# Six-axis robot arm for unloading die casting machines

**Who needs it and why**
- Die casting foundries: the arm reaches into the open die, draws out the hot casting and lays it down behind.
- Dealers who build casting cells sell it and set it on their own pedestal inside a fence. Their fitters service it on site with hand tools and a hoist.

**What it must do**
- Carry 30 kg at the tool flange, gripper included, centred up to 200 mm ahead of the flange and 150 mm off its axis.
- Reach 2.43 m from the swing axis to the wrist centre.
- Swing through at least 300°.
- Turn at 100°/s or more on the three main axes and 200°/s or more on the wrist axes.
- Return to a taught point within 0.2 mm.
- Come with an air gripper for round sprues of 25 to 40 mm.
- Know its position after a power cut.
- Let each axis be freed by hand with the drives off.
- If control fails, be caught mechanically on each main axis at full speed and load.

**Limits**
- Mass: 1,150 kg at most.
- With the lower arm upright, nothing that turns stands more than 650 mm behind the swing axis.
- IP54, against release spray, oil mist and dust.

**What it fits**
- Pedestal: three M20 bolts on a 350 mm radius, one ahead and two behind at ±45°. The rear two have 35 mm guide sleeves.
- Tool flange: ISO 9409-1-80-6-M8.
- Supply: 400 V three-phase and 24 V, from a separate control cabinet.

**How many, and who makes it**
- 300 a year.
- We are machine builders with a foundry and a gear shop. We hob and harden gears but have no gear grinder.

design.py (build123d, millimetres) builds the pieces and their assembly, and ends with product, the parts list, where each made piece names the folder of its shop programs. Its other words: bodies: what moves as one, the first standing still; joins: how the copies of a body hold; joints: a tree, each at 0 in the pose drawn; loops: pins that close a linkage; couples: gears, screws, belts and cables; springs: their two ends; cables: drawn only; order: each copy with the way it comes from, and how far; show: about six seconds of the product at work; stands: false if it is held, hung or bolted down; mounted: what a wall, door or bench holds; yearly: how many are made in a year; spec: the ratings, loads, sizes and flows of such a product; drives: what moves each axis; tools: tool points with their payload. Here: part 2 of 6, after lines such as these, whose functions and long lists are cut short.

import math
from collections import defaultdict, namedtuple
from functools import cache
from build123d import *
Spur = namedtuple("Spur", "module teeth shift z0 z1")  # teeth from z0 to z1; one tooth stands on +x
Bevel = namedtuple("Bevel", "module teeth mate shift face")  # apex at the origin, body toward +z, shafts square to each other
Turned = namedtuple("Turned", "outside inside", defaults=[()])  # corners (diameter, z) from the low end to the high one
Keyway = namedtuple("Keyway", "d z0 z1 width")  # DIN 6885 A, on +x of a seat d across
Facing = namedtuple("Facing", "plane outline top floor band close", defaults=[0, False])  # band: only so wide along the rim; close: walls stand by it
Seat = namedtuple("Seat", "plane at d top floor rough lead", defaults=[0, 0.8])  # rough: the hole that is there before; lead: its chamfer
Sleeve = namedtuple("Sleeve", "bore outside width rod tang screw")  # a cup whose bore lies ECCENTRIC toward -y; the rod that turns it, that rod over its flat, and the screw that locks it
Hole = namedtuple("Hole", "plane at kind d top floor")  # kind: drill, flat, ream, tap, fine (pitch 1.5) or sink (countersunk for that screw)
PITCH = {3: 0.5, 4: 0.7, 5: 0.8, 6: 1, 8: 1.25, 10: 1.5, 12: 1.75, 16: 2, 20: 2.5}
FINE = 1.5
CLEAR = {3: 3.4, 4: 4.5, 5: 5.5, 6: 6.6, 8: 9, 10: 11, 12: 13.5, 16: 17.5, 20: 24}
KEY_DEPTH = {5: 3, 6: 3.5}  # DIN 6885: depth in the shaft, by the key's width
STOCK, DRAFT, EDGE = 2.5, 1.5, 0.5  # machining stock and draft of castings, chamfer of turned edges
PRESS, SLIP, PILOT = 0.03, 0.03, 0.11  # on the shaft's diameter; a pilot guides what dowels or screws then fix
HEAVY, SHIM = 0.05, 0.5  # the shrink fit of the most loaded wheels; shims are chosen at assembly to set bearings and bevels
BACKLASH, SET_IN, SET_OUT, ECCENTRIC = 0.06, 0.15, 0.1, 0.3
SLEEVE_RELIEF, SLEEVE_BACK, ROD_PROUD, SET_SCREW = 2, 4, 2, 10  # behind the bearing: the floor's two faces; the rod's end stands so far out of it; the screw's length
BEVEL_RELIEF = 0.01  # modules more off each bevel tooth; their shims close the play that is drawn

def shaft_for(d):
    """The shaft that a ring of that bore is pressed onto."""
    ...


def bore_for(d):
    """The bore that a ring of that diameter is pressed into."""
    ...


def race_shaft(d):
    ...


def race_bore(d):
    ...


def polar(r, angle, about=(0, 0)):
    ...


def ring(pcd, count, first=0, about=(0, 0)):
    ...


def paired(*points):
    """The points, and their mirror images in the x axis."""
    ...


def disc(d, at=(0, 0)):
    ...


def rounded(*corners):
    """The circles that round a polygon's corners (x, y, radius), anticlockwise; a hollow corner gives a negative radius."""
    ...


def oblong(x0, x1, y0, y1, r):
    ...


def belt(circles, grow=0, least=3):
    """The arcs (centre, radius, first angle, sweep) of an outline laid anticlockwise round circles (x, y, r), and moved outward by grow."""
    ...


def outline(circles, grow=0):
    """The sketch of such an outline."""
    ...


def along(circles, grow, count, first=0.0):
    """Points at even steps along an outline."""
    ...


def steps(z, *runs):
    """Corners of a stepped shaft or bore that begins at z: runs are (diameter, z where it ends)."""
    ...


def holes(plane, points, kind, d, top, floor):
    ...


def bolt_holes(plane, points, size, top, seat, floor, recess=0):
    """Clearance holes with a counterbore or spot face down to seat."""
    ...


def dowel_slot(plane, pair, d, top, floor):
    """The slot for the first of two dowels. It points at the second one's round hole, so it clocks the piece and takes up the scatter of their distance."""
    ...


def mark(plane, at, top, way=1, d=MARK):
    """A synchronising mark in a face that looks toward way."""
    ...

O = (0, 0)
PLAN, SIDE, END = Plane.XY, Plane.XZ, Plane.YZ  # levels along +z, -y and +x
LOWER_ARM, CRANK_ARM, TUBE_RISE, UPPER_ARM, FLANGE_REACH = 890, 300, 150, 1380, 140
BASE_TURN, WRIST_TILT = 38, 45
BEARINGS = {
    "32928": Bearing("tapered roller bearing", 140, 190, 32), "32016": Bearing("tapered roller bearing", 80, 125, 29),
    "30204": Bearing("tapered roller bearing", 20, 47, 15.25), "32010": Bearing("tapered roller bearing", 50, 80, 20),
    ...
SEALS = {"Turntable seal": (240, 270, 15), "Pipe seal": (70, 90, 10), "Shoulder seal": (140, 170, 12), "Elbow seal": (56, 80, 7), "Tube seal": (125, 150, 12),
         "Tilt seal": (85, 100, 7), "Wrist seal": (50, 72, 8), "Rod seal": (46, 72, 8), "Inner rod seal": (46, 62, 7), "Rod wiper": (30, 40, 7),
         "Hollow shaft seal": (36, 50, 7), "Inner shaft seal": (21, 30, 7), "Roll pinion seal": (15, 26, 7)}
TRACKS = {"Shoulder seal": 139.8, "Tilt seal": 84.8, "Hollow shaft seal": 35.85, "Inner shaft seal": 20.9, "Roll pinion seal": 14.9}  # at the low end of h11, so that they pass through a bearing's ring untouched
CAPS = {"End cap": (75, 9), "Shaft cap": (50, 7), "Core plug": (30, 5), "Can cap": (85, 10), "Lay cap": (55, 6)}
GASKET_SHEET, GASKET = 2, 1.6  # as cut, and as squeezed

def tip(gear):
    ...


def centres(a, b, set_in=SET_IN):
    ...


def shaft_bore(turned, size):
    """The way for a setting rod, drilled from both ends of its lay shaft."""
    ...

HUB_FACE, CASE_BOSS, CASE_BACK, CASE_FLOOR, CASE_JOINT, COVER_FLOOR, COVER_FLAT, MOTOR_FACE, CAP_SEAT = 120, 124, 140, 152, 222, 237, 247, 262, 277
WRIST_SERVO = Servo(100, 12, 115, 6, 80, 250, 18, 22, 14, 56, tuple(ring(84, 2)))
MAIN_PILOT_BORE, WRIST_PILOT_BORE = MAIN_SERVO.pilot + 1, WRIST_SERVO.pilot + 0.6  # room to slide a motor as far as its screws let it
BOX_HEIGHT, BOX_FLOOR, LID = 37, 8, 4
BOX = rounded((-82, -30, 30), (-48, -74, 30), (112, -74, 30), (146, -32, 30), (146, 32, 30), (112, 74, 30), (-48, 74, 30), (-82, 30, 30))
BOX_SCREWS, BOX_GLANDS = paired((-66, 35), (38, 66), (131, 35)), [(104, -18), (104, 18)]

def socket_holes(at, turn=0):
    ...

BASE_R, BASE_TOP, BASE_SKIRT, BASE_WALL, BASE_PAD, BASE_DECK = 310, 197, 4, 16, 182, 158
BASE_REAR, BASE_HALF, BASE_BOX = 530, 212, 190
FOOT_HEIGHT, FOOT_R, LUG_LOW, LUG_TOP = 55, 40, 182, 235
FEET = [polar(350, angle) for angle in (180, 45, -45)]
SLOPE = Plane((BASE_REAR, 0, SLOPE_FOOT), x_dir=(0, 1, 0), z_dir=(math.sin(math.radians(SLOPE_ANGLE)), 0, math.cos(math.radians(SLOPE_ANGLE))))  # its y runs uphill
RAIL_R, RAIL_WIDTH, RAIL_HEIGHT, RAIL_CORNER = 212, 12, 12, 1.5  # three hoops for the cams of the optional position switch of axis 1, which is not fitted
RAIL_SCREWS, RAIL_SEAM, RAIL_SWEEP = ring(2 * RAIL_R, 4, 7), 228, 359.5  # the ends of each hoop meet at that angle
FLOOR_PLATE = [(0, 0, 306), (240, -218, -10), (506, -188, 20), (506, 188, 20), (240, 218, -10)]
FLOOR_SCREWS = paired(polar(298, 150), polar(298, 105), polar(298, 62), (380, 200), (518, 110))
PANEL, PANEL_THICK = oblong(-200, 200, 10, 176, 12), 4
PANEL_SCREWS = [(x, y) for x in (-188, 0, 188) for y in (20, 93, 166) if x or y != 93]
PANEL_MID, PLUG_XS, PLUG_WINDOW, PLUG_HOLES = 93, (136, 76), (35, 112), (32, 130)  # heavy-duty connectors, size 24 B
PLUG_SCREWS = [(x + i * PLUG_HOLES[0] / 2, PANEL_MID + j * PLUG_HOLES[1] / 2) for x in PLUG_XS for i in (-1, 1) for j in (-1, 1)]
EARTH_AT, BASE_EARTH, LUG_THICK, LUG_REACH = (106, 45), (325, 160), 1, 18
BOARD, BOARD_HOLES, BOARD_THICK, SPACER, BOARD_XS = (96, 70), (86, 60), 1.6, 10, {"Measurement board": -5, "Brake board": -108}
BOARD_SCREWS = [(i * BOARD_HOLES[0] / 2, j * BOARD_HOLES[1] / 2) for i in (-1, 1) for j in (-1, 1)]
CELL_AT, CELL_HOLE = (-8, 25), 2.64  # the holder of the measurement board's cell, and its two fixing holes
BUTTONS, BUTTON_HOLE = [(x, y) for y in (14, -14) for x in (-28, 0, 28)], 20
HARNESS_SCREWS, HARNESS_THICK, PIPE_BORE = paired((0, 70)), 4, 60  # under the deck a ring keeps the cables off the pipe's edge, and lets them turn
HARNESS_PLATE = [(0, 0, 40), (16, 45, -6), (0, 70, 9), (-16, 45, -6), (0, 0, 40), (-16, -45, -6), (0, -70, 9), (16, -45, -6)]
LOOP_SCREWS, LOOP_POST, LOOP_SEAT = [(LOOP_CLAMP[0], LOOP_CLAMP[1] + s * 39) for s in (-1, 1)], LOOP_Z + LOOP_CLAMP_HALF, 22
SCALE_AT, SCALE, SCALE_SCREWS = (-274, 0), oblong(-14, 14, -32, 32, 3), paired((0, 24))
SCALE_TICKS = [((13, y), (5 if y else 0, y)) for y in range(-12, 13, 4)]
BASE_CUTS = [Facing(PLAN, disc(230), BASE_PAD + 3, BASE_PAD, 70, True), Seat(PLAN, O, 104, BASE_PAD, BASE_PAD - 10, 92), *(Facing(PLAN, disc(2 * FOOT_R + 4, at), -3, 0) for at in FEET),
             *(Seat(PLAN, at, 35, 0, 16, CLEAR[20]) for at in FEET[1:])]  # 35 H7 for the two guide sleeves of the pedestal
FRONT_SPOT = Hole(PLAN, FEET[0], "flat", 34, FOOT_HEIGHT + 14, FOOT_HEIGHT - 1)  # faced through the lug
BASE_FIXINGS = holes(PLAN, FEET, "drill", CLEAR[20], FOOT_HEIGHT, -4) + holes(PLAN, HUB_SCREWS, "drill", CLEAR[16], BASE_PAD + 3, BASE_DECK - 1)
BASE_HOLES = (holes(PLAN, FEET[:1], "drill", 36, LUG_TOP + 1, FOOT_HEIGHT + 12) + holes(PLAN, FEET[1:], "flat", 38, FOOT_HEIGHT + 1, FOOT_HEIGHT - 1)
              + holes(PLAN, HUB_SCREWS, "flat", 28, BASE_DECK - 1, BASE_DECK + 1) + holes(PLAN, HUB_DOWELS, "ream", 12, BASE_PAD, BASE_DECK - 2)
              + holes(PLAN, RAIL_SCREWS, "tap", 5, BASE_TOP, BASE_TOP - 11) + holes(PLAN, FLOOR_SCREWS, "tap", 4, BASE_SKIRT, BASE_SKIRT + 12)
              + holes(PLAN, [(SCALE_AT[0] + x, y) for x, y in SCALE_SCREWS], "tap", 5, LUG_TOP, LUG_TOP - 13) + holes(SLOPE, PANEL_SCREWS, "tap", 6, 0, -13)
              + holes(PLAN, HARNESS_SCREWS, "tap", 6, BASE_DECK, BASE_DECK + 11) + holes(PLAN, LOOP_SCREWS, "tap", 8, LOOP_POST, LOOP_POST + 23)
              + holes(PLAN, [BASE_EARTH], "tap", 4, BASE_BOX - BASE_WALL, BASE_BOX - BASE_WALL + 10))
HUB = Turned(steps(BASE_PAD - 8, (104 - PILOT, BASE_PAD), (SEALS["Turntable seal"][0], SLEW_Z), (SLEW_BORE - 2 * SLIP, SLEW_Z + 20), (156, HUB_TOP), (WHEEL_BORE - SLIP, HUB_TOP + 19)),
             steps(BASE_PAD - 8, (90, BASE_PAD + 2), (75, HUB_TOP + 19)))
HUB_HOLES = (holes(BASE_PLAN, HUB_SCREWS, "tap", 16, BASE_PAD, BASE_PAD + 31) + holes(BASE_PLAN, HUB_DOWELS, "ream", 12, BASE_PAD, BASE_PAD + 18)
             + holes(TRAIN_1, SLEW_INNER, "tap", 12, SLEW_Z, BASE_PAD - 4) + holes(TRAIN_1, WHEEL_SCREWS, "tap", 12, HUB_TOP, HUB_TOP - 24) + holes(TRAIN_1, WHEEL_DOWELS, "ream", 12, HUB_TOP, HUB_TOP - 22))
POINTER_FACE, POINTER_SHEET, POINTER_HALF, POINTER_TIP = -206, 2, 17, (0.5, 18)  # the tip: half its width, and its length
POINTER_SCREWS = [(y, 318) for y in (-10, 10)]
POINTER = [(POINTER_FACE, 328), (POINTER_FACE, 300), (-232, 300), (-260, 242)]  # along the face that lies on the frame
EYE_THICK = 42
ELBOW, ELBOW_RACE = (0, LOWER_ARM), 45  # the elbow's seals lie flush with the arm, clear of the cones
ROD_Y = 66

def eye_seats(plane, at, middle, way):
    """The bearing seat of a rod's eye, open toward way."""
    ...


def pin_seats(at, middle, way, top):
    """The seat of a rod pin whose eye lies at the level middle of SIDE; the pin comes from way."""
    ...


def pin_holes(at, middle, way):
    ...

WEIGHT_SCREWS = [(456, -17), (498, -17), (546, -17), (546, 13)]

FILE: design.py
WEIGHT = rounded((356, 128, 14), (654, 246, 22), (690, 120, 200), (697, -20, 100), (682, -76, 24), (590, -114, 30), (450, -52, 30), (362, 60, 30))
WEIGHT_RECESS = rounded((330, 40, 5), (411, 8, 8), (492, 28, 6), (566, 44, 6), (568, 82, 8), (592, 90, 8), (612, 62, 8), (730, 126, 5), (730, -150, 5), (330, -150, 5))
WEIGHT_SEAT = rounded((385, -60, 14), (578, -60, 14), (578, 42, 14), (413, 6, 14), (385, 12, 14))
WEIGHT_EYE, WEIGHT_BEVEL = (405, 85), rounded((496, 14, 5), (580, 32, 5), (580, 80, 5), (484, 54, 5))
WEIGHT_CUTS = [Facing(SIDE, WEIGHT_SEAT, -HUB_FACE + 3, -HUB_FACE, 0, True)]
WEIGHT_HOLES = holes(SIDE, WEIGHT_SCREWS, "tap", 12, -HUB_FACE, -HUB_FACE - 27)
ROD_HEAD = LOWER_ARM
TIE_ROD_LINE = [(32, 790), (33, 675), (21, 603), (23, 372), (47, 298), (47, 232), (35, 72)]  # its kinks clear the wrist motors and the frame
TIE_ROD_WIDTH, TIE_ROD_GROOVE = 56, 26
TIE_ROD_CUTS = [cut for at in (O, (0, ROD_HEAD)) for cut in (Facing(SIDE, disc(104, at), EYE_THICK / 2 + 3, EYE_THICK / 2), *eye_seats(SIDE, at, 0, 1))]

# ---------------------------------------------------------------- upper arm: origin on axis 4, above axis 3

NOSE, FRONT_RACE, REAR_RACE, CASE_START, ARM_JOINT, ARM_FLOOR, ARM_MOTORS = -245, -225, -25, 70, 134, 143, 162
CHEEK_IN, CHEEK_OUT, CHEEK_TOP, JOURNAL_SEAT = 78, 130, -84, 112
ELBOW_AT, LEVER_PIN = (0, -TUBE_RISE), (CRANK_ARM, -TUBE_RISE)
TUBE_TEETH, TUBE_PINION = Spur(1.5, 120, -0.4, 66, 88), Spur(1.5, 12, 0.4, 66, 92)
LAY_TEETH, TILT_TEETH, ROLL_TEETH = Spur(1, 96, -0.4, 92, 104), Spur(1, 148, -0.4, 108, 122), Spur(1, 128, -0.4, 126, 140)
WRIST_PINIONS = {axis: Spur(1, 12, 0.4, wheel.z0 - 1, wheel.z1 + 1) for axis, wheel in ((4, LAY_TEETH), (5, TILT_TEETH), (6, ROLL_TEETH))}
LAY_4_ANGLE, MOTOR_ANGLES = -15, {4: 67, 5: 209, 6: 90}
LAY_4_START, LAY_4_END, LAY_4_RACE = 54, 143, BEARINGS["30201"].width
LAY_4 = polar(centres(TUBE_TEETH, TUBE_PINION), LAY_4_ANGLE)
LAY_4_SLEEVE, LAY_4_SEAT = Sleeve(race_bore(32), 40, 10, 4, 3, 8), polar(ECCENTRIC, LAY_4_ANGLE + 90, LAY_4)
LAY_4_BOSS = ARM_JOINT + 1  # inside the cover
WRIST_MOTORS = {axis: polar(centres(wheel, WRIST_PINIONS[axis]), MOTOR_ANGLES[axis], about) for axis, wheel, about in ((4, LAY_TEETH, LAY_4), (5, TILT_TEETH, O), (6, ROLL_TEETH, O))}
ARM_CASE = [(0, 72, 72), (-16, 18, 116), (-58, -36, 76), (0, -20, 100), (95, -26, 81), (120, 14, 80)]
ARM_CASE_RING = along(ARM_CASE, -10, 12, 0.3)
ARM_CASE_DOWELS = ARM_CASE_RING[::6]
ARM_CASE_SCREWS = [p for p in ARM_CASE_RING if p not in ARM_CASE_DOWELS]
CHEEK = [(*ELBOW_AT, 70), (62, CHEEK_TOP - 6, 10), (-122, CHEEK_TOP - 2, 6)]
LEVER = rounded((30, -116, 10), (40, -226, 10), (160, -245, 120), (250, -216, 40), (352, -190, 44), (348, -102, 46), (250, -102, 30), (226, -122, 30))
LEVER_POCKET = rounded((76, -142, 8), (70, -214, 8), (160, -226, 80), (246, -200, 10), (130, -142, 10))
SIDE_PAD, SIDE_PAD_FACE = oblong(-38, 36, -52, 45, 11), 104
SIDE_PAD_SCREWS = [(x, z) for x in (-29, 27) for z in (-43, 36)]
SIDE_PANEL = Facing(PLAN, oblong(-18, 12, -24, 27, 4), LID, LID - 1, 0, True)  # sunk in the side cover
BRACKET_BOSSES, BOSS_FACE, NOSE_BOSS = [(-162, 0), (-52, 40), (-52, -35)], 108, (-210, 19)
JOURNAL_SCREWS = ring(69, 4, 45)
HOUSING_CUTS = [Facing(END, ARM_CASE, ARM_JOINT + 3, ARM_JOINT, 24), Seat(END, O, bore_for(140), REAR_RACE + 29, REAR_RACE, 126, 0), Seat(END, LAY_4_SEAT, LAY_4_SLEEVE.outside, 64, LAY_4_START - SLEEVE_BACK),
                Facing(END, disc(180), NOSE - 3, NOSE, 30), Seat(END, O, 150, NOSE, NOSE + 14, 126), Seat(END, O, bore_for(140), NOSE + 14, FRONT_RACE + 25, 126),
                *(cut for s in (1, -1) for cut in (Seat(SIDE, ELBOW_AT, 84, s * (CHEEK_OUT + 2.5), s * (CHEEK_OUT - 3), 50), Seat(SIDE, ELBOW_AT, 82, s * (CHEEK_OUT - 3), s * JOURNAL_SEAT, 50, 0),
                                                    Seat(SIDE, ELBOW_AT, 56, s * JOURNAL_SEAT, s * (CHEEK_IN - 1), 50))),
                *pin_seats(LEVER_PIN, -ROD_Y, -1, -CHEEK_OUT), Facing(SIDE, SIDE_PAD, SIDE_PAD_FACE + 3, SIDE_PAD_FACE, 0, True)]
HOUSING_FIXINGS = holes(END, ARM_CASE_DOWELS, "drill", 7, ARM_JOINT + 3, CASE_START - 10)  # the dowels can be driven out
HOUSING_HOLES = (holes(END, ARM_CASE_SCREWS, "tap", 8, ARM_JOINT, ARM_JOINT - 18) + holes(END, ARM_CASE_DOWELS, "ream", 8, ARM_JOINT, ARM_JOINT - 12)
                 + [h for s in (1, -1) for h in holes(SIDE, ring(69, 4, 45, ELBOW_AT), "tap", 6, s * JOURNAL_SEAT, s * (JOURNAL_SEAT - 14))]
                 + holes(SIDE, SIDE_PAD_SCREWS, "tap", 5, SIDE_PAD_FACE, SIDE_PAD_FACE - 11) + [Hole(SIDE, (13, -4), "drill", 12, 84, 66)]
                 + holes(SIDE, BRACKET_BOSSES, "flat", 26, BOSS_FACE + 3, BOSS_FACE) + holes(SIDE, BRACKET_BOSSES, "tap", 8, BOSS_FACE, BOSS_FACE - 15) + pin_holes(LEVER_PIN, -ROD_Y, -1)
                 + [Hole(SIDE, (0, -TUBE_RISE - 43), "drill", 6, s * (CHEEK_OUT + 2.5), s * (CHEEK_OUT - 6)) for s in (1, -1)]  # a hook goes behind the elbow's cap here
                 + [mark(PLAN, (0, -CHEEK_IN - 6), -TUBE_RISE - 70, -1), mark(END, (0, 81), NOSE, -1)])
ARM_COVER_CUTS = [Facing(END, ARM_CASE, ARM_JOINT - 3, ARM_JOINT, 24), Seat(END, O, race_bore(42), ARM_FLOOR, ARM_FLOOR + 12), Seat(END, O, 32, ARM_FLOOR + 12, ARM_FLOOR + 13, 0, 0),
                  Seat(END, LAY_4_SEAT, LAY_4_SLEEVE.outside, LAY_4_BOSS, LAY_4_END + SLEEVE_BACK), Facing(END, ARM_CASE, ARM_MOTORS + 3, ARM_MOTORS),
                  *(Seat(END, at, WRIST_PILOT_BORE, ARM_MOTORS, ARM_MOTORS - 3.5, 24) for at in WRIST_MOTORS.values())]
ARM_COVER_FIXINGS = holes(END, WRIST_MOTORS.values(), "drill", 24, ARM_MOTORS + 3, ARM_FLOOR - 1) + bolt_holes(END, ARM_CASE_SCREWS, 8, ARM_MOTORS + 3, ARM_MOTORS - 9, ARM_JOINT - 4)
ARM_PLUG = (10, -86)  # fills the gear case with the arm turned down, and drains it with the arm up
# A plate under the cover grips the harness in a grommet, so that all of the elbow's movement goes to the loop in the lower arm.
GUIDE_AT, GUIDE_SHEET, GUIDE_SCREWS = (-26, -142), 3, [(-52, -103), (-10, -109)]
GUIDE = rounded((-62, -94, 6), (-68, -161, 8), (16, -161, 8), (14, -122, 8), (-2, -101, 6))
GUIDE_WINDOW = [(GUIDE_AT[0] + s * 22, GUIDE_AT[1], 11) for s in (-1, 1)]
GUIDE_CUTOUTS = [GUIDE_WINDOW, *(disc(CLEAR[5], at) for at in GUIDE_SCREWS)]
ARM_COVER_SLOT = dowel_slot(END, ARM_CASE_DOWELS, 8, ARM_JOINT, ARM_JOINT + 12)
ARM_COVER_HOLES = (holes(END, ARM_CASE_DOWELS[1:], "ream", 8, ARM_JOINT, ARM_COVER_SLOT.floor) + [Hole(END, ARM_PLUG, "fine", 20, ARM_MOTORS, ARM_FLOOR - 4)]
                   + [h for at in WRIST_MOTORS.values() for h in holes(END, ring(WRIST_SERVO.pcd, 4, 45, at), "tap", 6, ARM_MOTORS, ARM_MOTORS - 10)]
                   + [Hole(END, LAY_4_SEAT, "tap", LAY_4_SLEEVE.screw, ARM_MOTORS, LAY_4_END + 1)] + holes(END, GUIDE_SCREWS, "tap", 5, ARM_MOTORS, ARM_MOTORS - 12))
JOURNAL = Turned(steps(ELBOW_RACE, (shaft_for(50), ELBOW_RACE + 20 + SHIM), (56 - SLIP, JOURNAL_SEAT), (81, JOURNAL_SEAT + 8)))
JOURNAL_HOLES = holes(PLAN, JOURNAL_SCREWS, "drill", CLEAR[6], JOURNAL_SEAT + 8, JOURNAL_SEAT - 1)

JOURNAL_HOLES += [Hole(PLAN, O, "fine", 12, JOURNAL_SEAT + 8, JOURNAL_SEAT - 10), Hole(PLAN, O, "drill", 8, ELBOW_RACE, JOURNAL_SEAT - 10)]  # under a plug: for the puller, and for the grease gun
ELBOW_CAP = Turned(steps(CHEEK_OUT - 3, (84 + 2 * PRESS, CHEEK_OUT + 2), (70, CHEEK_OUT + 3)))
PACK_FRONT, PACK_DEPTH, PACK_FLOOR = ARM_MOTORS + WRIST_SERVO.length, 58, 8
PACK = rounded((-128, -96, 16), (-90, -98, 8), (-88, -130, 12), (40, -130, 12), (42, -88, 8), (92, -82, 16), (108, -54, 20), (192, -26, 50), (188, 78, 50), (112, 98, 20), (76, 138, 36), (-70, 138, 90), (-130, 40, 90))
PACK_SCREWS, PACK_GLANDS = along(PACK, -9.5, 10, 0.05), [(-52, -108), (-16, -108)]
PACK_CUTS = [Facing(PLAN, PACK, PACK_DEPTH + 2, PACK_DEPTH, 20), Facing(PLAN, PACK, -2, 0)]
PACK_MOTOR_SCREWS = [(x + dx, y + dy) for x, y in WRIST_MOTORS.values() for dx, dy in WRIST_SERVO.rear]
PACK_FIXINGS = holes(PLAN, PACK_MOTOR_SCREWS, "drill", CLEAR[5], -2, PACK_FLOOR + 1)
PACK_HOLES = holes(PLAN, PACK_SCREWS, "tap", 5, PACK_DEPTH, PACK_DEPTH - 11) + holes(PLAN, PACK_GLANDS, "fine", 20, 0, PACK_FLOOR + 4)
PACK_SOCKETS = [((65, -26), -150), ((-80, 25), 75), ((0, -5), -90)]  # of motors 4, 5 and 6: place and turn
PACK_HOLES += [hole for socket in PACK_SOCKETS for hole in socket_holes(*socket)]
JUNCTION, JUNCTION_Y, JUNCTION_SHELF, JUNCTION_HIGH, JUNCTION_LID, SHELF_SHEET = (-224, 26), (-108, 12), 116, 66, 20, 3
JUNCTION_SCREWS = [(x, y) for x in (-150, -10) for y in (-80, -20)]
SHELF_SIDE = [(-173, -13), (-134, -49), (-42, -49), (-42, 50), (-2, 50), (24, 100)]  # x, z of the upright plate, below its bend

# the tube and the shafts in it
WRIST_JOINT = 282  # behind the wrist centre
TUBE_D, TUBE_WALL, TUBE_REAR, TUBE_FRONT = 121, 7, -270, WRIST_JOINT + 53 - UPPER_ARM
TUBE_BORE = TUBE_D - 2 * TUBE_WALL
SPINDLE_END, SEAL_SLEEVE = 14, (115, 125, FRONT_RACE - NOSE)  # a hardened ring is the seal's track
SPINDLE = Turned(steps(TUBE_REAR - 8, (TUBE_BORE - 0.3, TUBE_REAR), (125, NOSE), (shaft_for(SEAL_SLEEVE[0]), FRONT_RACE), (shaft_for(100), FRONT_RACE + 26)) + steps(FRONT_RACE + 28, (99.5, REAR_RACE - 3)) + steps(REAR_RACE - 1, (shaft_for(100), SPINDLE_END)),
                 steps(TUBE_REAR - 8, (62, SPINDLE_END)))
SPINDLE_SCREWS, SPINDLE_DOWELS = ring(81, 8, 22.5), ring(81, 2)
SPINDLE_HOLES = holes(PLAN, SPINDLE_SCREWS, "tap", 8, SPINDLE_END, SPINDLE_END - 19) + holes(PLAN, SPINDLE_DOWELS, "ream", 8, SPINDLE_END, SPINDLE_END - 16) + [mark(SIDE, (0, NOSE - 7), -62.5, -1)]
# Three seals keep the oil out of the tube: one outside the hollow shaft, and one between the two shafts at each of their ends
HOLLOW_RACE = TUBE_TEETH.z1 - BEARINGS["61907"].width
HOLLOW_SEAL = HOLLOW_RACE - SEALS["Hollow shaft seal"][2] - 1
TUBE_WHEEL = Turned(steps(REAR_RACE + 25 + SHIM, (112, TUBE_TEETH.z0), (tip(TUBE_TEETH), TUBE_TEETH.z1)),
                    steps(REAR_RACE + 25 + SHIM, (100.1, SPINDLE_END), (46, HOLLOW_SEAL), (SEALS["Hollow shaft seal"][1], HOLLOW_RACE), (race_bore(55), TUBE_TEETH.z1)))
TUBE_WHEEL_HOLES = bolt_holes(PLAN, SPINDLE_SCREWS, 8, TUBE_TEETH.z1, SPINDLE_END + 54, SPINDLE_END - 1) + holes(PLAN, SPINDLE_DOWELS, "ream", 8, SPINDLE_END, SPINDLE_END + 15)
WRIST_SCREWS = ring(170, 8, 22.5)
TUBE_FLANGE = Turned([*steps(WRIST_JOINT - 5, (150 - PILOT, WRIST_JOINT), (190, WRIST_JOINT + 18)), (128, WRIST_JOINT + 18), (TUBE_D, WRIST_JOINT + 30), *steps(WRIST_JOINT + 30, (TUBE_D, WRIST_JOINT + 53), (TUBE_BORE - 0.3, WRIST_JOINT + 61))[1:]],
                     steps(WRIST_JOINT - 5, (94, WRIST_JOINT + 61)))
WRIST_DOWEL = (0, 85)  # the spindle's seats and the flange's pilot and face are ground in line after welding, and their holes drilled then
TUBE_FLANGE_HOLES = holes(PLAN, WRIST_SCREWS, "drill", CLEAR[8], WRIST_JOINT + 18, WRIST_JOINT - 1) + [Hole(PLAN, WRIST_DOWEL, "ream", 8, WRIST_JOINT + 18, WRIST_JOINT - 2)]
LAY_4_KEY = Keyway(15, 93, 107, 5)
LAY_SHAFT_4 = Turned(steps(LAY_4_START, (race_shaft(12), LAY_4_START + LAY_4_RACE), (15, TUBE_PINION.z0), (tip(TUBE_PINION), TUBE_PINION.z1), (15 + PRESS, LAY_4_END - LAY_4_RACE - SHIM), (race_shaft(12), LAY_4_END)))
LAY_SHAFT_4_HOLES = shaft_bore(LAY_SHAFT_4, LAY_4_SLEEVE)
LAY_WHEEL_4 = Turned(steps(LAY_TEETH.z0, (tip(LAY_TEETH), LAY_TEETH.z1), (26, LAY_TEETH.z1 + 3.5)), steps(LAY_TEETH.z0, (15, LAY_TEETH.z1 + 3.5)))
MOTOR_TIP = ARM_MOTORS - WRIST_SERVO.nose
MOTOR_PINIONS = {axis: Turned(steps(gear.z0, (tip(gear), gear.z1), (10, gear.z1 + 10), *[(20, MOTOR_TIP)] * (axis != 6), (WRIST_SERVO.socket + PRESS, ARM_MOTORS + (10 if axis == 6 else 4))))
                 for axis, gear in WRIST_PINIONS.items()}
SOCKET = 276  # behind the wrist centre: the hollow shaft plugs in here, and the solid one 10 further on
TILT_SHAFT_D, TILT_SHAFT_BORE, TILT_SHAFT_ENDS = 36, 24, (SOCKET + 1 - UPPER_ARM, TILT_TEETH.z1)
TILT_SHAFT_SEATS = [(TILT_SHAFT_ENDS[0], TILT_SHAFT_ENDS[0] + 42, 35 - SLIP), (HOLLOW_SEAL - 2, HOLLOW_RACE, TRACKS["Hollow shaft seal"]), (HOLLOW_RACE, TILT_TEETH.z1, race_shaft(35))]
INNER_SEAL = TILT_TEETH.z1 - SEALS["Inner shaft seal"][2]
TILT_SHAFT_HOLES = [Hole(PLAN, O, "drill", SEALS["Inner shaft seal"][1], TILT_TEETH.z1, INNER_SEAL)]
TILT_SHAFT_KEYS = [Keyway(35, TILT_SHAFT_ENDS[0] + 8, TILT_SHAFT_ENDS[0] + 36, 6), Keyway(35, INNER_SEAL - 23, INNER_SEAL - 3, 6)]
TILT_DRIVE_WHEEL = Turned(steps(TUBE_TEETH.z1, (41, TUBE_TEETH.z1 + 1), (52, TILT_TEETH.z0), (tip(TILT_TEETH), TILT_TEETH.z1)), steps(TUBE_TEETH.z1, (race_shaft(35) - PRESS, TILT_TEETH.z1)))
ROLL_SHAFT_D, ROLL_SHAFT_ENDS = 21, (SOCKET + 10 - UPPER_ARM, ARM_FLOOR + 12)
ROLL_SHAFT_SEAT, ROLL_SHAFT_KEY = (TILT_TEETH.z1 + 2, ROLL_SHAFT_ENDS[1], race_shaft(20)), Keyway(20, ROLL_TEETH.z0 + 0.5, ROLL_TEETH.z0 + 16.5, 6)
ROLL_SHAFT_SEATS = [(INNER_SEAL - 3, ROLL_SHAFT_SEAT[0], TRACKS["Inner shaft seal"]), ROLL_SHAFT_SEAT]
SQUARE, SQUARE_DEEP = 11, 16  # a broached socket drives the roll pinion's hardened and ground square
ROLL_SHAFT_HOLES = [Hole(PLAN, O, "drill", 16, ROLL_SHAFT_ENDS[0], ROLL_SHAFT_ENDS[0] + 0.5),  # the drill's point leads the square in
                    Hole(PLAN, O, "drill", SQUARE + 0.2, ROLL_SHAFT_ENDS[0], ROLL_SHAFT_ENDS[0] + SQUARE_DEEP + 7)]
ROLL_DRIVE_WHEEL = Turned(steps(ROLL_SHAFT_SEAT[0], (32, ROLL_TEETH.z0), (tip(ROLL_TEETH), ROLL_TEETH.z1), (28, ARM_FLOOR)), steps(ROLL_SHAFT_SEAT[0], (race_shaft(20) - PRESS, ARM_FLOOR)))

# ---------------------------------------------------------------- wrist: origin at its centre, x back along the tube

WRIST_R, WRIST_GAP, WRIST_HALF, NECK_HALF, WRIST_POCKET = 116, 53, 101, 105, 98
TILT_HALF, TILT_RACE, NEEDLE_RACE, GEAR_IN, GEAR_OUT = 50, 61, 50, 77, 91
CROSS_TEETH, SIDE_TEETH = Spur(2, 46, 0, GEAR_IN, GEAR_OUT), Spur(2, 94, 0, GEAR_IN, GEAR_OUT)
CROSS = (centres(CROSS_TEETH, SIDE_TEETH, -SET_OUT), 0)
TILT_PINION_TEETH, TILT_BEVEL_TEETH = Bevel(2.25, 16, 48, 0.3, 15), Bevel(2.25, 48, 16, -0.3, 15)
ROLL_PINION_TEETH, ROLL_BEVEL_TEETH = Bevel(2.5, 12, 24, 0.3, 9), Bevel(2.5, 24, 12, -0.3, 9)
FLANGE_PINION_TEETH, FLANGE_BEVEL_TEETH = Bevel(2.25, 20, 30, 0.15, 12), Bevel(2.25, 30, 20, -0.15, 12)
WRIST_ROWS = [(20, 100, 113, 8), (75, 102, 101, 18), (135, 103, 88, 34), (198, 102, 82, 52), (232, 94, 82, 68), (266, 85, 84, 82)]  # x, half width, half height, corner
WRIST_COVER_SCREWS, CROSS_CAP_SCREWS = ring(214, 14), paired((CROSS[0], 28))
CROSS_CAP = oblong(CROSS[0] - 21, CROSS[0] + 21, -38, 38, 12)
CARRIER_FRONT, CARRIER_SEAT, CARRIER_RACE, CARRIER_REAR, CARRIER_SEAL, CARRIER_SCREWS = 203, 240, 208, 256, 271, ring(139, 4, 45)
WRIST_CUTS = [*(cut for s in (1, -1) for cut in (
    Facing(SIDE, CROSS_CAP, s * (NECK_HALF + 3), s * NECK_HALF), Seat(SIDE, O, 2 * WRIST_R + 1, s * (NECK_HALF + 3), s * WRIST_HALF, 2 * WRIST_POCKET, 0),
    Seat(SIDE, O, race_bore(110), s * 75, s * TILT_RACE, 92), Seat(SIDE, O, 100, s * TILT_RACE, s * (WRIST_GAP - 1), 92), Seat(SIDE, CROSS, race_bore(35), s * NECK_HALF, s * NEEDLE_RACE, 28),
    Seat(SIDE, CROSS, 32, s * NEEDLE_RACE, s * 44, 28, 0))),
    Facing(END, disc(192), WRIST_JOINT + 3, WRIST_JOINT, 30), Seat(END, O, 150, WRIST_JOINT, CARRIER_SEAT, 122), Seat(END, O, 130, CARRIER_SEAT, CARRIER_FRONT - 2, 122)]
CORE_PLUG = 79  # it closes the hole of the core's print in the neck
WRIST_FIXINGS = [Hole(END, O, "drill", CAPS["Core plug"][0], CORE_PLUG - 9, CORE_PLUG + 4)]
WRIST_HOLES = ([h for s in (1, -1) for h in holes(SIDE, WRIST_COVER_SCREWS[1:], "tap", 6, s * WRIST_HALF, s * (WRIST_HALF - 13)) + holes(SIDE, CROSS_CAP_SCREWS, "tap", 5, s * NECK_HALF, s * (NECK_HALF - 14))]
               + holes(END, WRIST_SCREWS, "tap", 8, WRIST_JOINT, WRIST_JOINT - 15) + [Hole(END, WRIST_DOWEL, "ream", 8, WRIST_JOINT, WRIST_JOINT - 12)] + holes(END, CARRIER_SCREWS, "tap", 5, CARRIER_SEAT, CARRIER_SEAT - 12)
               + [mark(END, (-WRIST_GAP - 6, 0), -WRIST_R, -1)])
WRIST_COVER = Turned([*steps(WRIST_HALF - 2, (2 * WRIST_POCKET - 4, WRIST_HALF), (2 * WRIST_R, WRIST_HALF + 6)), (192, WRIST_HALF + 6), (112, WRIST_HALF + 13), (108, WRIST_HALF + 13), (108, WRIST_HALF + 15)],
                     [(184, WRIST_HALF - 2), (184, WRIST_HALF + 1), (100, WRIST_HALF + 7), (0, WRIST_HALF + 7), (0, WRIST_HALF + 15)])
WRIST_PLUG = (-38, 0)  # flush; axis 4 turns it up to fill the wrist and down to drain it
WRIST_COVER_HOLES = holes(PLAN, WRIST_COVER_SCREWS[1:], "drill", CLEAR[6], WRIST_HALF + 6, WRIST_HALF - 1) + [Hole(PLAN, WRIST_PLUG, "fine", 12, WRIST_HALF + 15, WRIST_HALF + 3)]
CARRIER = Turned(steps(CARRIER_FRONT, (130 - 2 * SLIP, CARRIER_SEAT), (149.5, CARRIER_SEAT + 8), (88, CARRIER_SEAL + 8)),
                 steps(CARRIER_FRONT, (race_bore(80), CARRIER_RACE + 16), (73, CARRIER_REAR - 2), (race_bore(72), CARRIER_REAR + 12), (66, CARRIER_SEAL), (72, CARRIER_SEAL + 8)))
CARRIER_HOLES = holes(PLAN, CARRIER_SCREWS, "drill", CLEAR[5], CARRIER_SEAT + 8, CARRIER_SEAT - 1)
CROSS_RACE = NECK_HALF - SHIM - BEARINGS["6202"].width  # a shim under the cap bears on its outer ring alone, and sets the bevel wheel
BEVEL_BORE, BEVEL_HUB, BEVEL_SEAT, BEVEL_SHRINK, CROSS_BORE = 22, 42, (19, 39), 0.04, 29  # the bevel wheels' hubs and seats, and the spur pinion's bore
CROSS_KEYS = [Keyway(BEVEL_BORE, BEVEL_SEAT[0] + 2, BEVEL_SEAT[1] - 2, 6), Keyway(CROSS_BORE, GEAR_IN + 1, GEAR_OUT - 1, 6)]
NEEDLE_TRACK = BEARINGS["HK2820"].bore - 0.01  # h6: the needles run on the case-hardened and ground shaft, with no inner ring
CROSS_COLLAR, CROSS_SHOULDER = 33, 21  # the collar stops the pinion; the shoulder meets the bearing's inner ring alone, and lets the oil in
CROSS_SHAFT = Turned(steps(BEVEL_SEAT[0], (BEVEL_BORE + BEVEL_SHRINK, BEVEL_SEAT[1]), (NEEDLE_TRACK, GEAR_IN - 1), (CROSS_BORE + HEAVY, GEAR_OUT),
                           (CROSS_COLLAR, GEAR_OUT + 1.5), (CROSS_SHOULDER, CROSS_RACE), (race_shaft(15), NECK_HALF - SHIM)))
CROSS_SHAFT_HOLES = [Hole(PLAN, O, "tap", 6, NECK_HALF - SHIM, CROSS_RACE - 1)]  # for the puller
CROSS_PINION = Turned(steps(GEAR_IN, (tip(CROSS_TEETH), GEAR_OUT)), steps(GEAR_IN, (CROSS_BORE, GEAR_OUT)))
TRUNNION_SCREWS, TRUNNION_DOWELS, SPINDLE_RACES, ROLL_HUB = ring(67, 6, 30), ring(67, 2), (42, 61), 96
TILT_TRUNNION = Turned(steps(TILT_HALF - 8, (54 - PILOT, TILT_HALF), (TRACKS["Tilt seal"], TILT_RACE - 1.5)) + steps(TILT_RACE, (race_shaft(85), TILT_RACE + 13), (92, GEAR_IN)),
                       steps(TILT_HALF - 8, (bore_for(42), SPINDLE_RACES[0] + 15), (37, SPINDLE_RACES[1]), (bore_for(42), GEAR_IN)))
TILT_TRUNNION_HOLES = bolt_holes(PLAN, TRUNNION_SCREWS, 8, GEAR_IN, GEAR_IN - 9, TILT_HALF - 1, 13.5) + holes(PLAN, TRUNNION_DOWELS, "ream", 8, GEAR_IN, TILT_HALF - 2)
TILT_WHEEL = Turned(steps(GEAR_IN - 5, (42 - PILOT, GEAR_IN), (tip(SIDE_TEETH), GEAR_OUT)))
TILT_WHEEL_HOLES = holes(PLAN, TRUNNION_SCREWS, "drill", CLEAR[8], GEAR_OUT, GEAR_IN - 1) + holes(PLAN, TRUNNION_DOWELS, "ream", 8, GEAR_OUT, GEAR_IN - 2) + holes(PLAN, ring(130, 6), "drill", 34, GEAR_OUT, GEAR_IN - 1)
ROLL_WHEEL = Turned(steps(GEAR_IN - SHIM, (28, GEAR_IN + 1), (tip(SIDE_TEETH), GEAR_OUT), (36, ROLL_HUB)), steps(GEAR_IN - SHIM, (race_shaft(20) - PRESS, ROLL_HUB)))
ROLL_WHEEL_HOLES = holes(PLAN, ring(130, 6), "drill", 34, GEAR_OUT, GEAR_IN - 1)
FLANGE_PINION_KEY, FLANGE_KEY = Keyway(20, GEAR_IN, ROLL_HUB - 1, 6), Keyway(25, 26, 46, 6)
TILT_DRUM, SNOUT, FLANGE_TAIL, CONE_SEAT, FRONT_CONE, CONE = 66, 120, 18, 66, 92, BEARINGS["30207"].width  # along axis 6, from the wrist centre
REAR_CONE = CONE_SEAT - CONE
TILT_CUTS = [cut for s in (1, -1) for cut in (Facing(SIDE, disc(2 * TILT_DRUM + 4), s * (TILT_HALF + 3), s * TILT_HALF), Seat(SIDE, O, 54, s * TILT_HALF, s * 24, 46))] + [
    Facing(PLAN, disc(96), SNOUT + 3, SNOUT, 22), Seat(PLAN, O, bore_for(72), SNOUT, FRONT_CONE, 56), Seat(PLAN, O, 62, FRONT_CONE, CONE_SEAT, 56, 0), Seat(PLAN, O, bore_for(72), -TILT_DRUM, CONE_SEAT, 66, 0),
    Seat(PLAN, O, CAPS["End cap"][0], -TILT_DRUM, -35, 66, 0)]  # the rear bearing passes this freely, and the cast cone leads it into its seat
TILT_HOLES = [h for s in (1, -1) for h in holes(SIDE, TRUNNION_SCREWS, "tap", 8, s * TILT_HALF, s * (TILT_HALF - 17)) + holes(SIDE, TRUNNION_DOWELS, "ream", 8, s * TILT_HALF, s * (TILT_HALF - 12))]
TILT_HOLES += [mark(SIDE, (0, SNOUT - 4), 46.5, d=3)]
# ISO 9409-1-80-6-M8: rim 100 h8, recess 50 H7, six M8 and a dowel hole 8 H7 on a circle of 80
TOOL_FLANGE = Turned(steps(FLANGE_TAIL + SHIM, (25 + PRESS, REAR_CONE + SHIM), (shaft_for(35), FRONT_CONE + CONE), (50, SNOUT + 2), (100, FLANGE_REACH)), steps(FLANGE_TAIL + SHIM, (0, FLANGE_REACH - 7), (50, FLANGE_REACH)))
TOOL_FLANGE_HOLES = [*holes(PLAN, ring(80, 6, 30), "tap", 8, FLANGE_REACH, SNOUT - 1), Hole(PLAN, (40, 0), "ream", 8, FLANGE_REACH, FLANGE_REACH - 10), Hole(PLAN, O, "tap", 8, FLANGE_TAIL + SHIM, FLANGE_TAIL + 20)]
TOOL_FLANGE_HOLES += [mark(END, (0, FLANGE_REACH - 9), -50, -1)]
FLANGE_PINION_HOLES = [Hole(PLAN, O, "tap", 8, ROLL_HUB - SHIM, ROLL_HUB - 17)]
END_WASHER = 3
SOCKET_END, TANG_END = SOCKET + 38 - CROSS[0], SOCKET + 10 + SQUARE_DEEP - 1 - CROSS[0]  # from the cross shafts' axis

# ---------------------------------------------------------------- gripper, on a cranked plate

PLATE_THICK, PLATE_RADIUS, PLATE_HALF, PLATE_BEND, PLATE_LEG = 12, 24, 55, 80, 105  # from axis 6 to the bend, and on to the gripper's axis
PLATE_SCREWS, PLATE_DOWEL = ring(80, 6), (0, 40)
PLATE_LEG_PLANE = Plane((PLATE_BEND, 0, 0), x_dir=(polar(1, WRIST_TILT)[0], 0, polar(1, WRIST_TILT)[1]), z_dir=(-polar(1, WRIST_TILT)[1], 0, polar(1, WRIST_TILT)[0]))
GRIPPER_DOWELS = paired((0, 26))
LEG_DOWELS = [(PLATE_LEG + x, y) for x, y in GRIPPER_DOWELS]
PLATE_SLOT = dowel_slot(PLATE_LEG_PLANE, LEG_DOWELS, 8, PLATE_THICK, -0.5)
PLATE_HOLES = [Hole(PLAN, PLATE_DOWEL, "ream", 8, PLATE_THICK, -2), Hole(PLATE_LEG_PLANE, LEG_DOWELS[1], "ream", 8, PLATE_THICK, -2)]
GRIPPER_D, GRIPPER_HIGH, GRIPPER_SCREWS = 128, 55, ring(80, 3, 60)
JAW, JAW_WIDTH, JAW_TOP, JAW_STROKE = (17, 55), 22, GRIPPER_HIGH + 5, 6
FINGER_FOOT = 17
FINGER = rounded((JAW[0], 0, 0), (JAW[1] + 2, 0, 0), (JAW[1] + 2, FINGER_FOOT, 2), (JAW[0] + 15, FINGER_FOOT, 1), (JAW[0] + 13, 80, 3), (JAW[0], 80, 3))
FINGER_WIDTH, FINGER_SCREWS = 20, [(38.5, 0), (49.5, 0)]
FINGER_HOLES = holes(PLAN, FINGER_SCREWS, "drill", CLEAR[6], FINGER_FOOT, -1)
CLAMP_HIGH, HOSE_D, HOSE_ZS = 26, 8, (9, -9)

# ---------------------------------------------------------------- solids that the features are made of

CUT = Mode.SUBTRACT


def rod(d, z0, z1, plane=PLAN, at=O):
    return Solid.make_cylinder(d / 2, abs(z1 - z0), Plane((*at, min(z0, z1)))).moved(plane.location)


def cone(d0, z0, d1, z1, plane=PLAN, at=O):
    return Solid.make_cone(d0 / 2, d1 / 2, abs(z1 - z0), Plane((*at, z0), x_dir=(1, 0, 0), z_dir=(0, 0, z1 - z0))).moved(plane.location)


def slab(circles, z0, z1, plane=PLAN, draft=0, edge=0, grow=0):
    """An outline extruded from level z0 to z1, leaning inward by draft, with the edge at z1 rounded."""
    solid = Solid.extrude(Pos(0, 0, z0) * outline(circles, grow), (0, 0, z1 - z0))
    if draft:
        solid = solid.draft([f for f in solid.faces() if abs(f.normal_at().Z) < 0.5], Plane((0, 0, z0), z_dir=(0, 0, z1 - z0)), draft)
    if edge:
        solid = solid.fillet(edge, solid.faces().sort_by(Axis.Z)[-1 if z1 > z0 else 0].edges())
    return solid.moved(plane.location)


def blend(plane, *sections):
    """A loft through outlines: sections are (circles, level)."""
    return Solid.make_loft([(Pos(0, 0, z) * outline(circles)).outer_wire() for circles, z in sections], ruled=len(sections) < 3).moved(plane.location)


def spun(*corners, plane=PLAN, at=O):
    """A section of corners (radius, level, fillet) revolved about the plane's normal."""
    return Solid.revolve(SIDE * outline(rounded(*[(*c, 0)[:3] for c in corners])), 360, Axis.Z).moved(plane.location * Pos(*at))


def keyway(key, play=0):
    """The seat of a round-ended key; with play, the key itself."""
    r = key.width / 2 - play
    depth = key.d / 2 - KEY_DEPTH[key.width]
    return slab([(0, key.z0 + key.width / 2, r), (0, key.z1 - key.width / 2, r)], depth, depth + key.width - 0.1, END)


def key_slot(d, width):
    """How far from the axis the keyway in a hub ends."""
    return d / 2 + width - KEY_DEPTH[width] + 0.2


def chamfered(turned, edge=EDGE, sharp=()):
    """The corners (radius, z) of a turned piece's section, outside first, with its square outer edges chamfered except at the diameters sharp."""
    inside = turned.inside or [(0, turned.outside[0][1]), (0, turned.outside[-1][1])]
    loop = [(d / 2, z) for d, z in [*turned.outside, *inside[::-1]]]
    loop = [p for p, q in zip(loop, loop[1:] + loop[:1]) if p != q]
    while any(a[0] == b[0] == c[0] == 0 for a, b, c in zip(loop[-1:] + loop[:-1], loop, loop[1:] + loop[:1])):
        loop.remove(next(b for a, b, c in zip(loop[-1:] + loop[:-1], loop, loop[1:] + loop[:1]) if a[0] == b[0] == c[0] == 0))
    corners = []
    for a, b, c in zip(loop[-1:] + loop[:-1], loop, loop[1:] + loop[:1]):
        u, v = Vector(*a) - Vector(*b), Vector(*c) - Vector(*b)
        size = min(edge, 0.45 * u.length, 0.45 * v.length)
        if b[0] and 2 * b[0] not in sharp and v.cross(u).Z > 0 and abs(u.dot(v)) < 1e-6 and size > 0.24:
            corners += [tuple(Vector(*b) + w.normalized() * size)[:2] for w in (u, v)]
        else:
            corners.append(b)
    return corners


def section(turned, sharp=()):
    """The sketch that a turned piece is revolved from."""
    return SIDE * Face(Wire.make_polygon(chamfered(turned, sharp=sharp)))


def tooth_half(gear, r):
    """Half the angle of an involute tooth of 20 degrees at that radius; gear is module, teeth and shift."""
    (module, teeth, shift), pressure = gear[:3], math.radians(20)
    at_base = (math.pi / 2 + 2 * shift * math.tan(pressure) - BACKLASH / module) / teeth + math.tan(pressure) - pressure
    roll = math.acos(min(module * teeth / 2 * math.cos(pressure) / r, 1))
    return math.degrees(at_base - math.tan(roll) + roll)


def flank(module, teeth, shift):
    """Radius and half angle of a tooth, from its root to just past its tip."""
    pitch = module * teeth / 2
    base, root, top = pitch * math.cos(math.radians(20)), pitch - module * (1.25 - shift), pitch + module * (1.1 + shift)
    low = max(root, base)
    radii = [root] * (root < base) + [low + (top - low) * f for f in ((0, 0.1, 0.3, 0.65, 1) if teeth < 30 else (0, 0.5, 1))]
    return [(r, tooth_half((module, teeth, shift), r)) for r in radii]


def tooth_gaps(gear):
    """What the hob takes from a spur gear's blank."""
    side, pitch, edges = flank(*gear[:3]), 360 / gear.teeth, []
    for k in range(gear.teeth):
        up, down = [polar(r, k * pitch - a) for r, a in side], [polar(r, k * pitch + a) for r, a in side]
        for points in (up, down):
            edges += [Edge.make_line(*points[:2])] * (len(points) % 2 == 0)
            edges += [Edge.make_three_point_arc(*points[i:i + 3]) for i in range(1 - len(points) % 2, len(points) - 1, 2)]
        edges += [Edge.make_line(up[-1], down[-1]), Edge.make_line(down[0], polar(side[0][0], (k + 1) * pitch - side[0][1]))]
    return Solid.extrude(Pos(0, 0, gear.z0) * Face(Wire.make_circle(side[-1][0] + 1), [Wire(edges)]), (0, 0, gear.z1 - gear.z0))


def bevel_cone(gear):
    """Pitch angle in radians, and the distance from the apex to the heel."""
    return math.atan2(gear.teeth, gear.mate), gear.module * math.hypot(gear.teeth, gear.mate) / 2


def bevel_point(gear, height, share=1.0):
    """Diameter and level of the point that lies so many modules over the pitch cone, at that share of the way to the heel."""
    angle, length = bevel_cone(gear)
    rise = gear.module * height
    return 2 * share * (length * math.sin(angle) + rise * math.cos(angle)), share * (length * math.cos(angle) - rise * math.sin(angle))


def bevel_blank(gear):
    """The toe's root and tip, and the heel's tip and root."""
    toe = 1 - gear.face / bevel_cone(gear)[1]
    tip_height, root_height = 1 + gear.shift, gear.shift - 1.5
    return [bevel_point(gear, root_height, toe), bevel_point(gear, tip_height, toe), bevel_point(gear, tip_height), bevel_point(gear, root_height)]


def bevel_flank(gear):
    """Root, middle and tip of one side of the gap on +x, at the heel, from the involute on the back cone."""
    angle, length = bevel_cone(gear)
    teeth = gear.teeth / math.cos(angle)
    side = flank(gear.module, teeth, gear.shift)
    points = []
    for r, half in (side[0], side[-3] if len(side) > 3 else side[1], side[-1]):
        d, z = bevel_point(gear, r / gear.module - teeth / 2)
        point = Vector(*polar(d / 2, (180 / teeth - half + math.degrees(BEVEL_RELIEF / teeth)) / math.cos(angle)), z)
        points.append(point * (length / point.dot(Vector(math.sin(angle), 0, math.cos(angle)))))
    return points


def bevel_gaps(gear):
    """The gaps of a straight bevel gear, which run to the apex; the smaller wheel of a pair has a gap on +x, the larger a tooth."""
    toe = 1 - (gear.face + 3) / bevel_cone(gear)[1]
    sides = [[Vector(p.X, way * p.Y, p.Z) for p in bevel_flank(gear)] for way in (1, -1)]
    crest = sides[0][2] + sides[1][2] - (sides[0][1] + sides[1][1]) / 2
    lines = [(sides[0][0], sides[1][0]), (sides[0][2], crest), (crest, sides[1][2])]
    wires = [Wire([*(Edge.make_three_point_arc(*(p * f for p in side)) for side in sides), *(Edge.make_line(p * f, q * f) for p, q in lines)]) for f in (toe, 1.05)]
    gap = Solid.make_loft(wires, ruled=True)
    return [gap.moved(Rot(0, 0, 360 * (k + 0.5 * (gear.teeth > gear.mate)) / gear.teeth)) for k in range(gear.teeth)]


def tap_drill(hole):
    """Diameter and floor of the hole that is drilled for a thread or a reamer."""
    way = math.copysign(1, hole.floor - hole.top)
    if hole.kind == "ream":
        return hole.d - (0.3 if hole.d <= 13 else 0.5), hole.floor + 0.1 * way
    pitch = FINE if hole.kind == "fine" else PITCH[hole.d]
    return round(hole.d - pitch + 0.01, 1), hole.floor + way * 2 * pitch


def removed(feature):
    """What a machined feature takes away."""
    f, way = feature, math.copysign(1, feature.floor - feature.top)
    if isinstance(f, Facing):
        return slab(f.outline, f.top - way, f.floor, f.plane, grow=0 if f.close else 2)
    if isinstance(f, Seat):
        r = f.d / 2
        mouth = [(r + f.lead, f.top - way), (r + f.lead, f.top), (r, f.top + way * f.lead)] if f.lead else [(r, f.top - way * 0.5)]
        return spun((0, mouth[0][1]), *mouth, (r, f.floor), (0, f.floor), plane=f.plane, at=f.at)
    if f.kind == "flat":
        return rod(f.d, f.top, f.floor, f.plane, f.at)
    if f.kind == "sink":
        wall, d, floor = [(1.13 * f.d, f.top), (CLEAR[f.d] / 2, f.top + way * (1.13 * f.d - CLEAR[f.d] / 2))], CLEAR[f.d], f.floor
    elif f.kind == "drill":
        wall, d, floor = [(f.d / 2, f.top)], f.d, f.floor
    else:
        d, floor = tap_drill(f)
        wall = [(f.d / 2, f.top), (f.d / 2, f.floor), (d / 2, f.floor)]
    return spun((0, f.top), *wall, (d / 2, floor), (0, floor + way * 0.3 * d), plane=f.plane, at=f.at)


def machine(*tables):
    """Cuts the features of the tables from the piece that is being built."""
    for table in tables:
        add([removed(feature) for feature in table], mode=CUT)


def turned_piece(turned, *tables, teeth=None, keys=(), slot=None):
    """A revolved section with its holes, spur teeth, key seats, and the keyway (bore, width) of a hub."""
    with BuildPart() as part:
        revolve(section(turned, sharp=[tip(teeth)] if teeth else ()), Axis.Z)
        machine(*tables)
        for key in keys:
            add(keyway(key), mode=CUT)
        if slot:
            add(slab(oblong(0, key_slot(*slot), -slot[1] / 2, slot[1] / 2, 0), turned.outside[0][1], turned.outside[-1][1]), mode=CUT)
        if teeth:
            add(tooth_gaps(teeth), mode=CUT)
    return part.part


def cast_piece(casting, *tables):
    """A casting with its machined faces, seats and holes."""
    with BuildPart() as part:
        add(casting)
        machine(*tables)
    return part.part


def plate(circles, thick, *cutouts):
    """A flat piece of sheet, less the outlines of its cut-outs."""
    with BuildPart() as part:
        extrude(outline(circles), thick, dir=(0, 0, 1))
        for cutout in cutouts:
            extrude(outline(cutout), thick, dir=(0, 0, 1), mode=CUT)
    return part.part


# ---------------------------------------------------------------- base


def above_slope(drop=0):
    return slab(oblong(-400, 400, -200, 260, 0), -drop, 200, SLOPE)

@cache
def base_skin():
    with BuildPart() as part:
        add(slab(oblong(190, BASE_REAR + 2, -BASE_HALF, BASE_HALF, 16), BASE_SKIRT, BASE_BOX, draft=DRAFT, edge=8))  # box for the boards
        add(above_slope(), mode=CUT)
        add(spun((0, BASE_SKIRT), (BASE_R, BASE_SKIRT), (BASE_R - 5, 172, 12), (286, 175, 4), (284, BASE_TOP, 6), (183, BASE_TOP, 5), (177, 176, 6), (114, 176, 3), (110, BASE_PAD + STOCK), (0, BASE_PAD + STOCK)))
        for s, at in zip((1, -1), FEET[1:]):  # rear feet, each with a web and a rib
            web = [(*at, FOOT_R - 1), (40, 232 * s, 72), (250, 150 * s, 30)]
            add(slab(web[::s], BASE_SKIRT, FOOT_HEIGHT, draft=2, edge=5))
            add(cone(2 * FOOT_R - 6, -STOCK, 2 * FOOT_R - 5, BASE_SKIRT, at=at))
            rib = Plane((0, 0, 0), x_dir=(*polar(1, 54 * s), 0), z_dir=(0, 0, 1))
            add(blend(rib, (oblong(285, 338, -9, 9, 6), FOOT_HEIGHT - 6), (oblong(285, 303, -6, 6, 5), 168)))
        add(slab([(*FEET[0], FOOT_R), (-285, -52, 10), (-285, 52, 10)], BASE_SKIRT, FOOT_HEIGHT, draft=2, edge=5))  # front foot
        add(cone(2 * FOOT_R - 6, -STOCK, 2 * FOOT_R - 5, BASE_SKIRT, at=FEET[0]))
        for y in (-28, 28):
            add(blend(PLAN, (oblong(-364, -290, y - 7, y + 7, 6), FOOT_HEIGHT - 6), (oblong(-356, -290, y - 5, y + 5, 4), LUG_LOW + 4)))
        add(slab([(*FEET[0], 39), (-296, -34, 8), (-296, 34, 8)], LUG_LOW, LUG_TOP - 1, draft=2, edge=7))  # the lug that the stop pin meets
        add(blend(PLAN, (rounded((-284, -106, 10), (-212, -106, 10), (-212, 106, 10), (-284, 106, 10), (-306, 0, 200)), 164),
                  (rounded((-296, -56, 8), (-244, -62, 8), (-244, 62, 8), (-296, 56, 8), (-304, 0, 200)), LUG_TOP)))
    return part.part


@cache
def base_room():
    """The hollow of the base, with the core's prints."""
    inner = BASE_R - BASE_WALL
    with BuildPart() as part:
        add(slab(oblong(196, BASE_REAR + 2, -BASE_HALF, BASE_HALF, 36), BASE_SKIRT, BASE_BOX - BASE_WALL, draft=DRAFT, edge=8, grow=-BASE_WALL - 4))
        add(above_slope(18), mode=CUT)
        add(slab(oblong(406, 506, -168, 168, 14), 30, 215, draft=DRAFT))  # window for the connector plate
        add(spun((0, BASE_SKIRT), (inner - 4, BASE_SKIRT), (inner - 5, 154, 12), (270, 158, 6), (267, BASE_TOP - 18, 8), (201, BASE_TOP - 18, 8), (195, BASE_DECK, 8), (0, BASE_DECK)))
        add(cone(96, 100, 90, 215))
        for angle in (45, 112, 180, -112, -45):  # ribs under the deck
            add(slab(oblong(92, 300, -9, 9, 8), 190, 84, Plane((0, 0, 0), x_dir=(*polar(1, angle), 0), z_dir=(0, 0, 1)), draft=2), mode=CUT)
        add([cone(22, LOOP_POST, 26, BASE_TOP, at=at) for at in LOOP_SCREWS], mode=CUT)  # posts for the harness clamp
        add(slab(FLOOR_PLATE, BASE_SKIRT, -40, draft=3, grow=-6))
    return part.part


@cache
def base_casting():
    with BuildPart() as part:
        add(base_skin())
        add(base_room(), mode=CUT)
    return part.part


def make_base():
    return cast_piece(base_casting(), BASE_CUTS, BASE_FIXINGS, BASE_HOLES, [FRONT_SPOT])


FLOOR_THICK = 3
FLOOR_HOLES = holes(PLAN, FLOOR_SCREWS, "sink", 4, 0, FLOOR_THICK + 1)


def make_floor_plate():
    with BuildPart() as part:
        extrude(outline(FLOOR_PLATE), FLOOR_THICK, dir=(0, 0, 1))
        machine(FLOOR_HOLES)
    return part.part


def board_places(name):
    return [(BOARD_XS[name] + x, PANEL_MID + y) for x, y in BOARD_SCREWS]


PANEL_BUTTONS = [(BOARD_XS["Brake board"] + x, PANEL_MID + y) for x, y in BUTTONS]
PANEL_CUTOUTS = ([disc(CLEAR[6], at) for at in PANEL_SCREWS] + [disc(BUTTON_HOLE, at) for at in PANEL_BUTTONS]
                 + [oblong(x - PLUG_WINDOW[0] / 2, x + PLUG_WINDOW[0] / 2, PANEL_MID - PLUG_WINDOW[1] / 2, PANEL_MID + PLUG_WINDOW[1] / 2, 3) for x in PLUG_XS])
PANEL_HOLES = holes(PLAN, PLUG_SCREWS, "tap", 4, PANEL_THICK, -2) + holes(PLAN, [at for name in BOARD_XS for at in board_places(name)], "tap", 3, PANEL_THICK, -2)
# A thick plate sinks each release button in a finger hole, where no foot or falling casting reaches it
GUARD, GUARD_THICK, GUARD_SCREWS, FINGER_HOLE = oblong(-50, 50, -33, 33, 6), 8, [(-42, 0), (42, 0)], 23
GUARD_CUTOUTS, GUARD_HOLES = [disc(FINGER_HOLE, at) for at in BUTTONS], holes(PLAN, GUARD_SCREWS, "sink", 4, GUARD_THICK, -1)
PANEL_HOLES += holes(PLAN, [EARTH_AT, *((BOARD_XS["Brake board"] + x, PANEL_MID + y) for x, y in GUARD_SCREWS)], "tap", 4, PANEL_THICK, -2)


def make_connector_plate():
    return cast_piece(plate(PANEL, PANEL_THICK, *PANEL_CUTOUTS), PANEL_HOLES)


def make_button_guard():
    return cast_piece(plate(GUARD, GUARD_THICK, *GUARD_CUTOUTS), GUARD_HOLES)


def inset(circles, width):
    return [(*centre, r) for centre, r, _, _ in belt(circles, -width)]


GASKETS = {"Connector gasket": (PANEL, PANEL_SCREWS, 6, 16), "Terminal gasket": (BOX, BOX_SCREWS, 5, 17), "Wrist motor gasket": (PACK, PACK_SCREWS, 5, 16), "Side gasket": (SIDE_PAD, SIDE_PAD_SCREWS, 5, 17)}


def gasket_cutouts(name):
    circles, points, size, width = GASKETS[name]
    return [*(disc(CLEAR[size], at) for at in points), inset(circles, width)]


@cache
def make_gasket(name):
    return plate(GASKETS[name][0], GASKET_SHEET, *gasket_cutouts(name))


HARNESS_CUTOUTS = [disc(PIPE_BORE), *(disc(CLEAR[6], at) for at in HARNESS_SCREWS)]


def make_harness_plate():
    return plate(HARNESS_PLATE, HARNESS_THICK, *HARNESS_CUTOUTS)


def make_board(fixings=()):
    return plate(oblong(-BOARD[0] / 2, BOARD[0] / 2, -BOARD[1] / 2, BOARD[1] / 2, 2), BOARD_THICK, *(disc(3.2, at) for at in BOARD_SCREWS), *(disc(CELL_HOLE, at) for at in fixings))


def make_sync_scale():
    with BuildPart() as part:
        add(plate(SCALE, POINTER_SHEET, *(disc(CLEAR[5], at) for at in SCALE_SCREWS)))
        add([slab(oblong(b[0], a[0], a[1] - 0.1, a[1] + 0.1, 0), POINTER_SHEET - 0.3, POINTER_SHEET) for a, b in SCALE_TICKS], mode=CUT)
    return part.part


def bent_strip(line, thick, radius):
    """The edge of a strip that lies to the right of a line of corners, bent with that inner radius."""
    ways = [math.degrees(math.atan2(b[1] - a[1], b[0] - a[0])) for a, b in zip(line, line[1:])]
    left, right = [], []
    for corner, before, after in zip(line, ways[:1] + ways, ways + ways[-1:]):
        bend = (after - before + 180) % 360 - 180
        left.append((*corner, (radius + thick * (bend < 0)) * bool(bend)))
        right.append((*polar(thick / math.cos(math.radians(bend / 2)), before + bend / 2 - 90, corner), (radius + thick * (bend > 0)) * bool(bend)))
    return rounded(*left, *right[::-1])


def make_sync_pointer():
    with BuildPart() as part:
        extrude(SIDE * outline(bent_strip(POINTER, POINTER_SHEET, POINTER_SHEET)), POINTER_HALF, both=True)
        leg = Plane((POINTER[-1][0], 0, POINTER[-1][1]), x_dir=(0, 1, 0), z_dir=(POINTER[-1][1] - POINTER[-2][1], 0, POINTER[-2][0] - POINTER[-1][0]))  # its y runs down to the tip
        add([slab(rounded((s * POINTER_TIP[0], 0, 0), (s * POINTER_HALF, -POINTER_TIP[1], 0), (s * 20, -POINTER_TIP[1], 0), (s * 20, 2, 0), (s * POINTER_TIP[0], 2, 0)), -4, 4, leg) for s in (1, -1)], mode=CUT)
        add([rod(CLEAR[5], POINTER_FACE - 3, POINTER_FACE + 1, END, at) for at in POINTER_SCREWS], mode=CUT)
    return part.part


RAIL_HOLES = holes(PLAN, RAIL_SCREWS, "drill", CLEAR[5], RAIL_HEIGHT, -1)


@cache
def make_cam_rail():
    """A hoop of square bar."""
    with BuildPart() as part:
        revolve(Rot(0, 0, RAIL_SEAM) * (SIDE * outline(oblong(RAIL_R - RAIL_WIDTH / 2, RAIL_R + RAIL_WIDTH / 2, 0, RAIL_HEIGHT, RAIL_CORNER))), Axis.Z, RAIL_SWEEP)
        machine(RAIL_HOLES)
    return part.part


# ---------------------------------------------------------------- axis 1 and the frame


def make_hub():
    return turned_piece(HUB, HUB_HOLES)
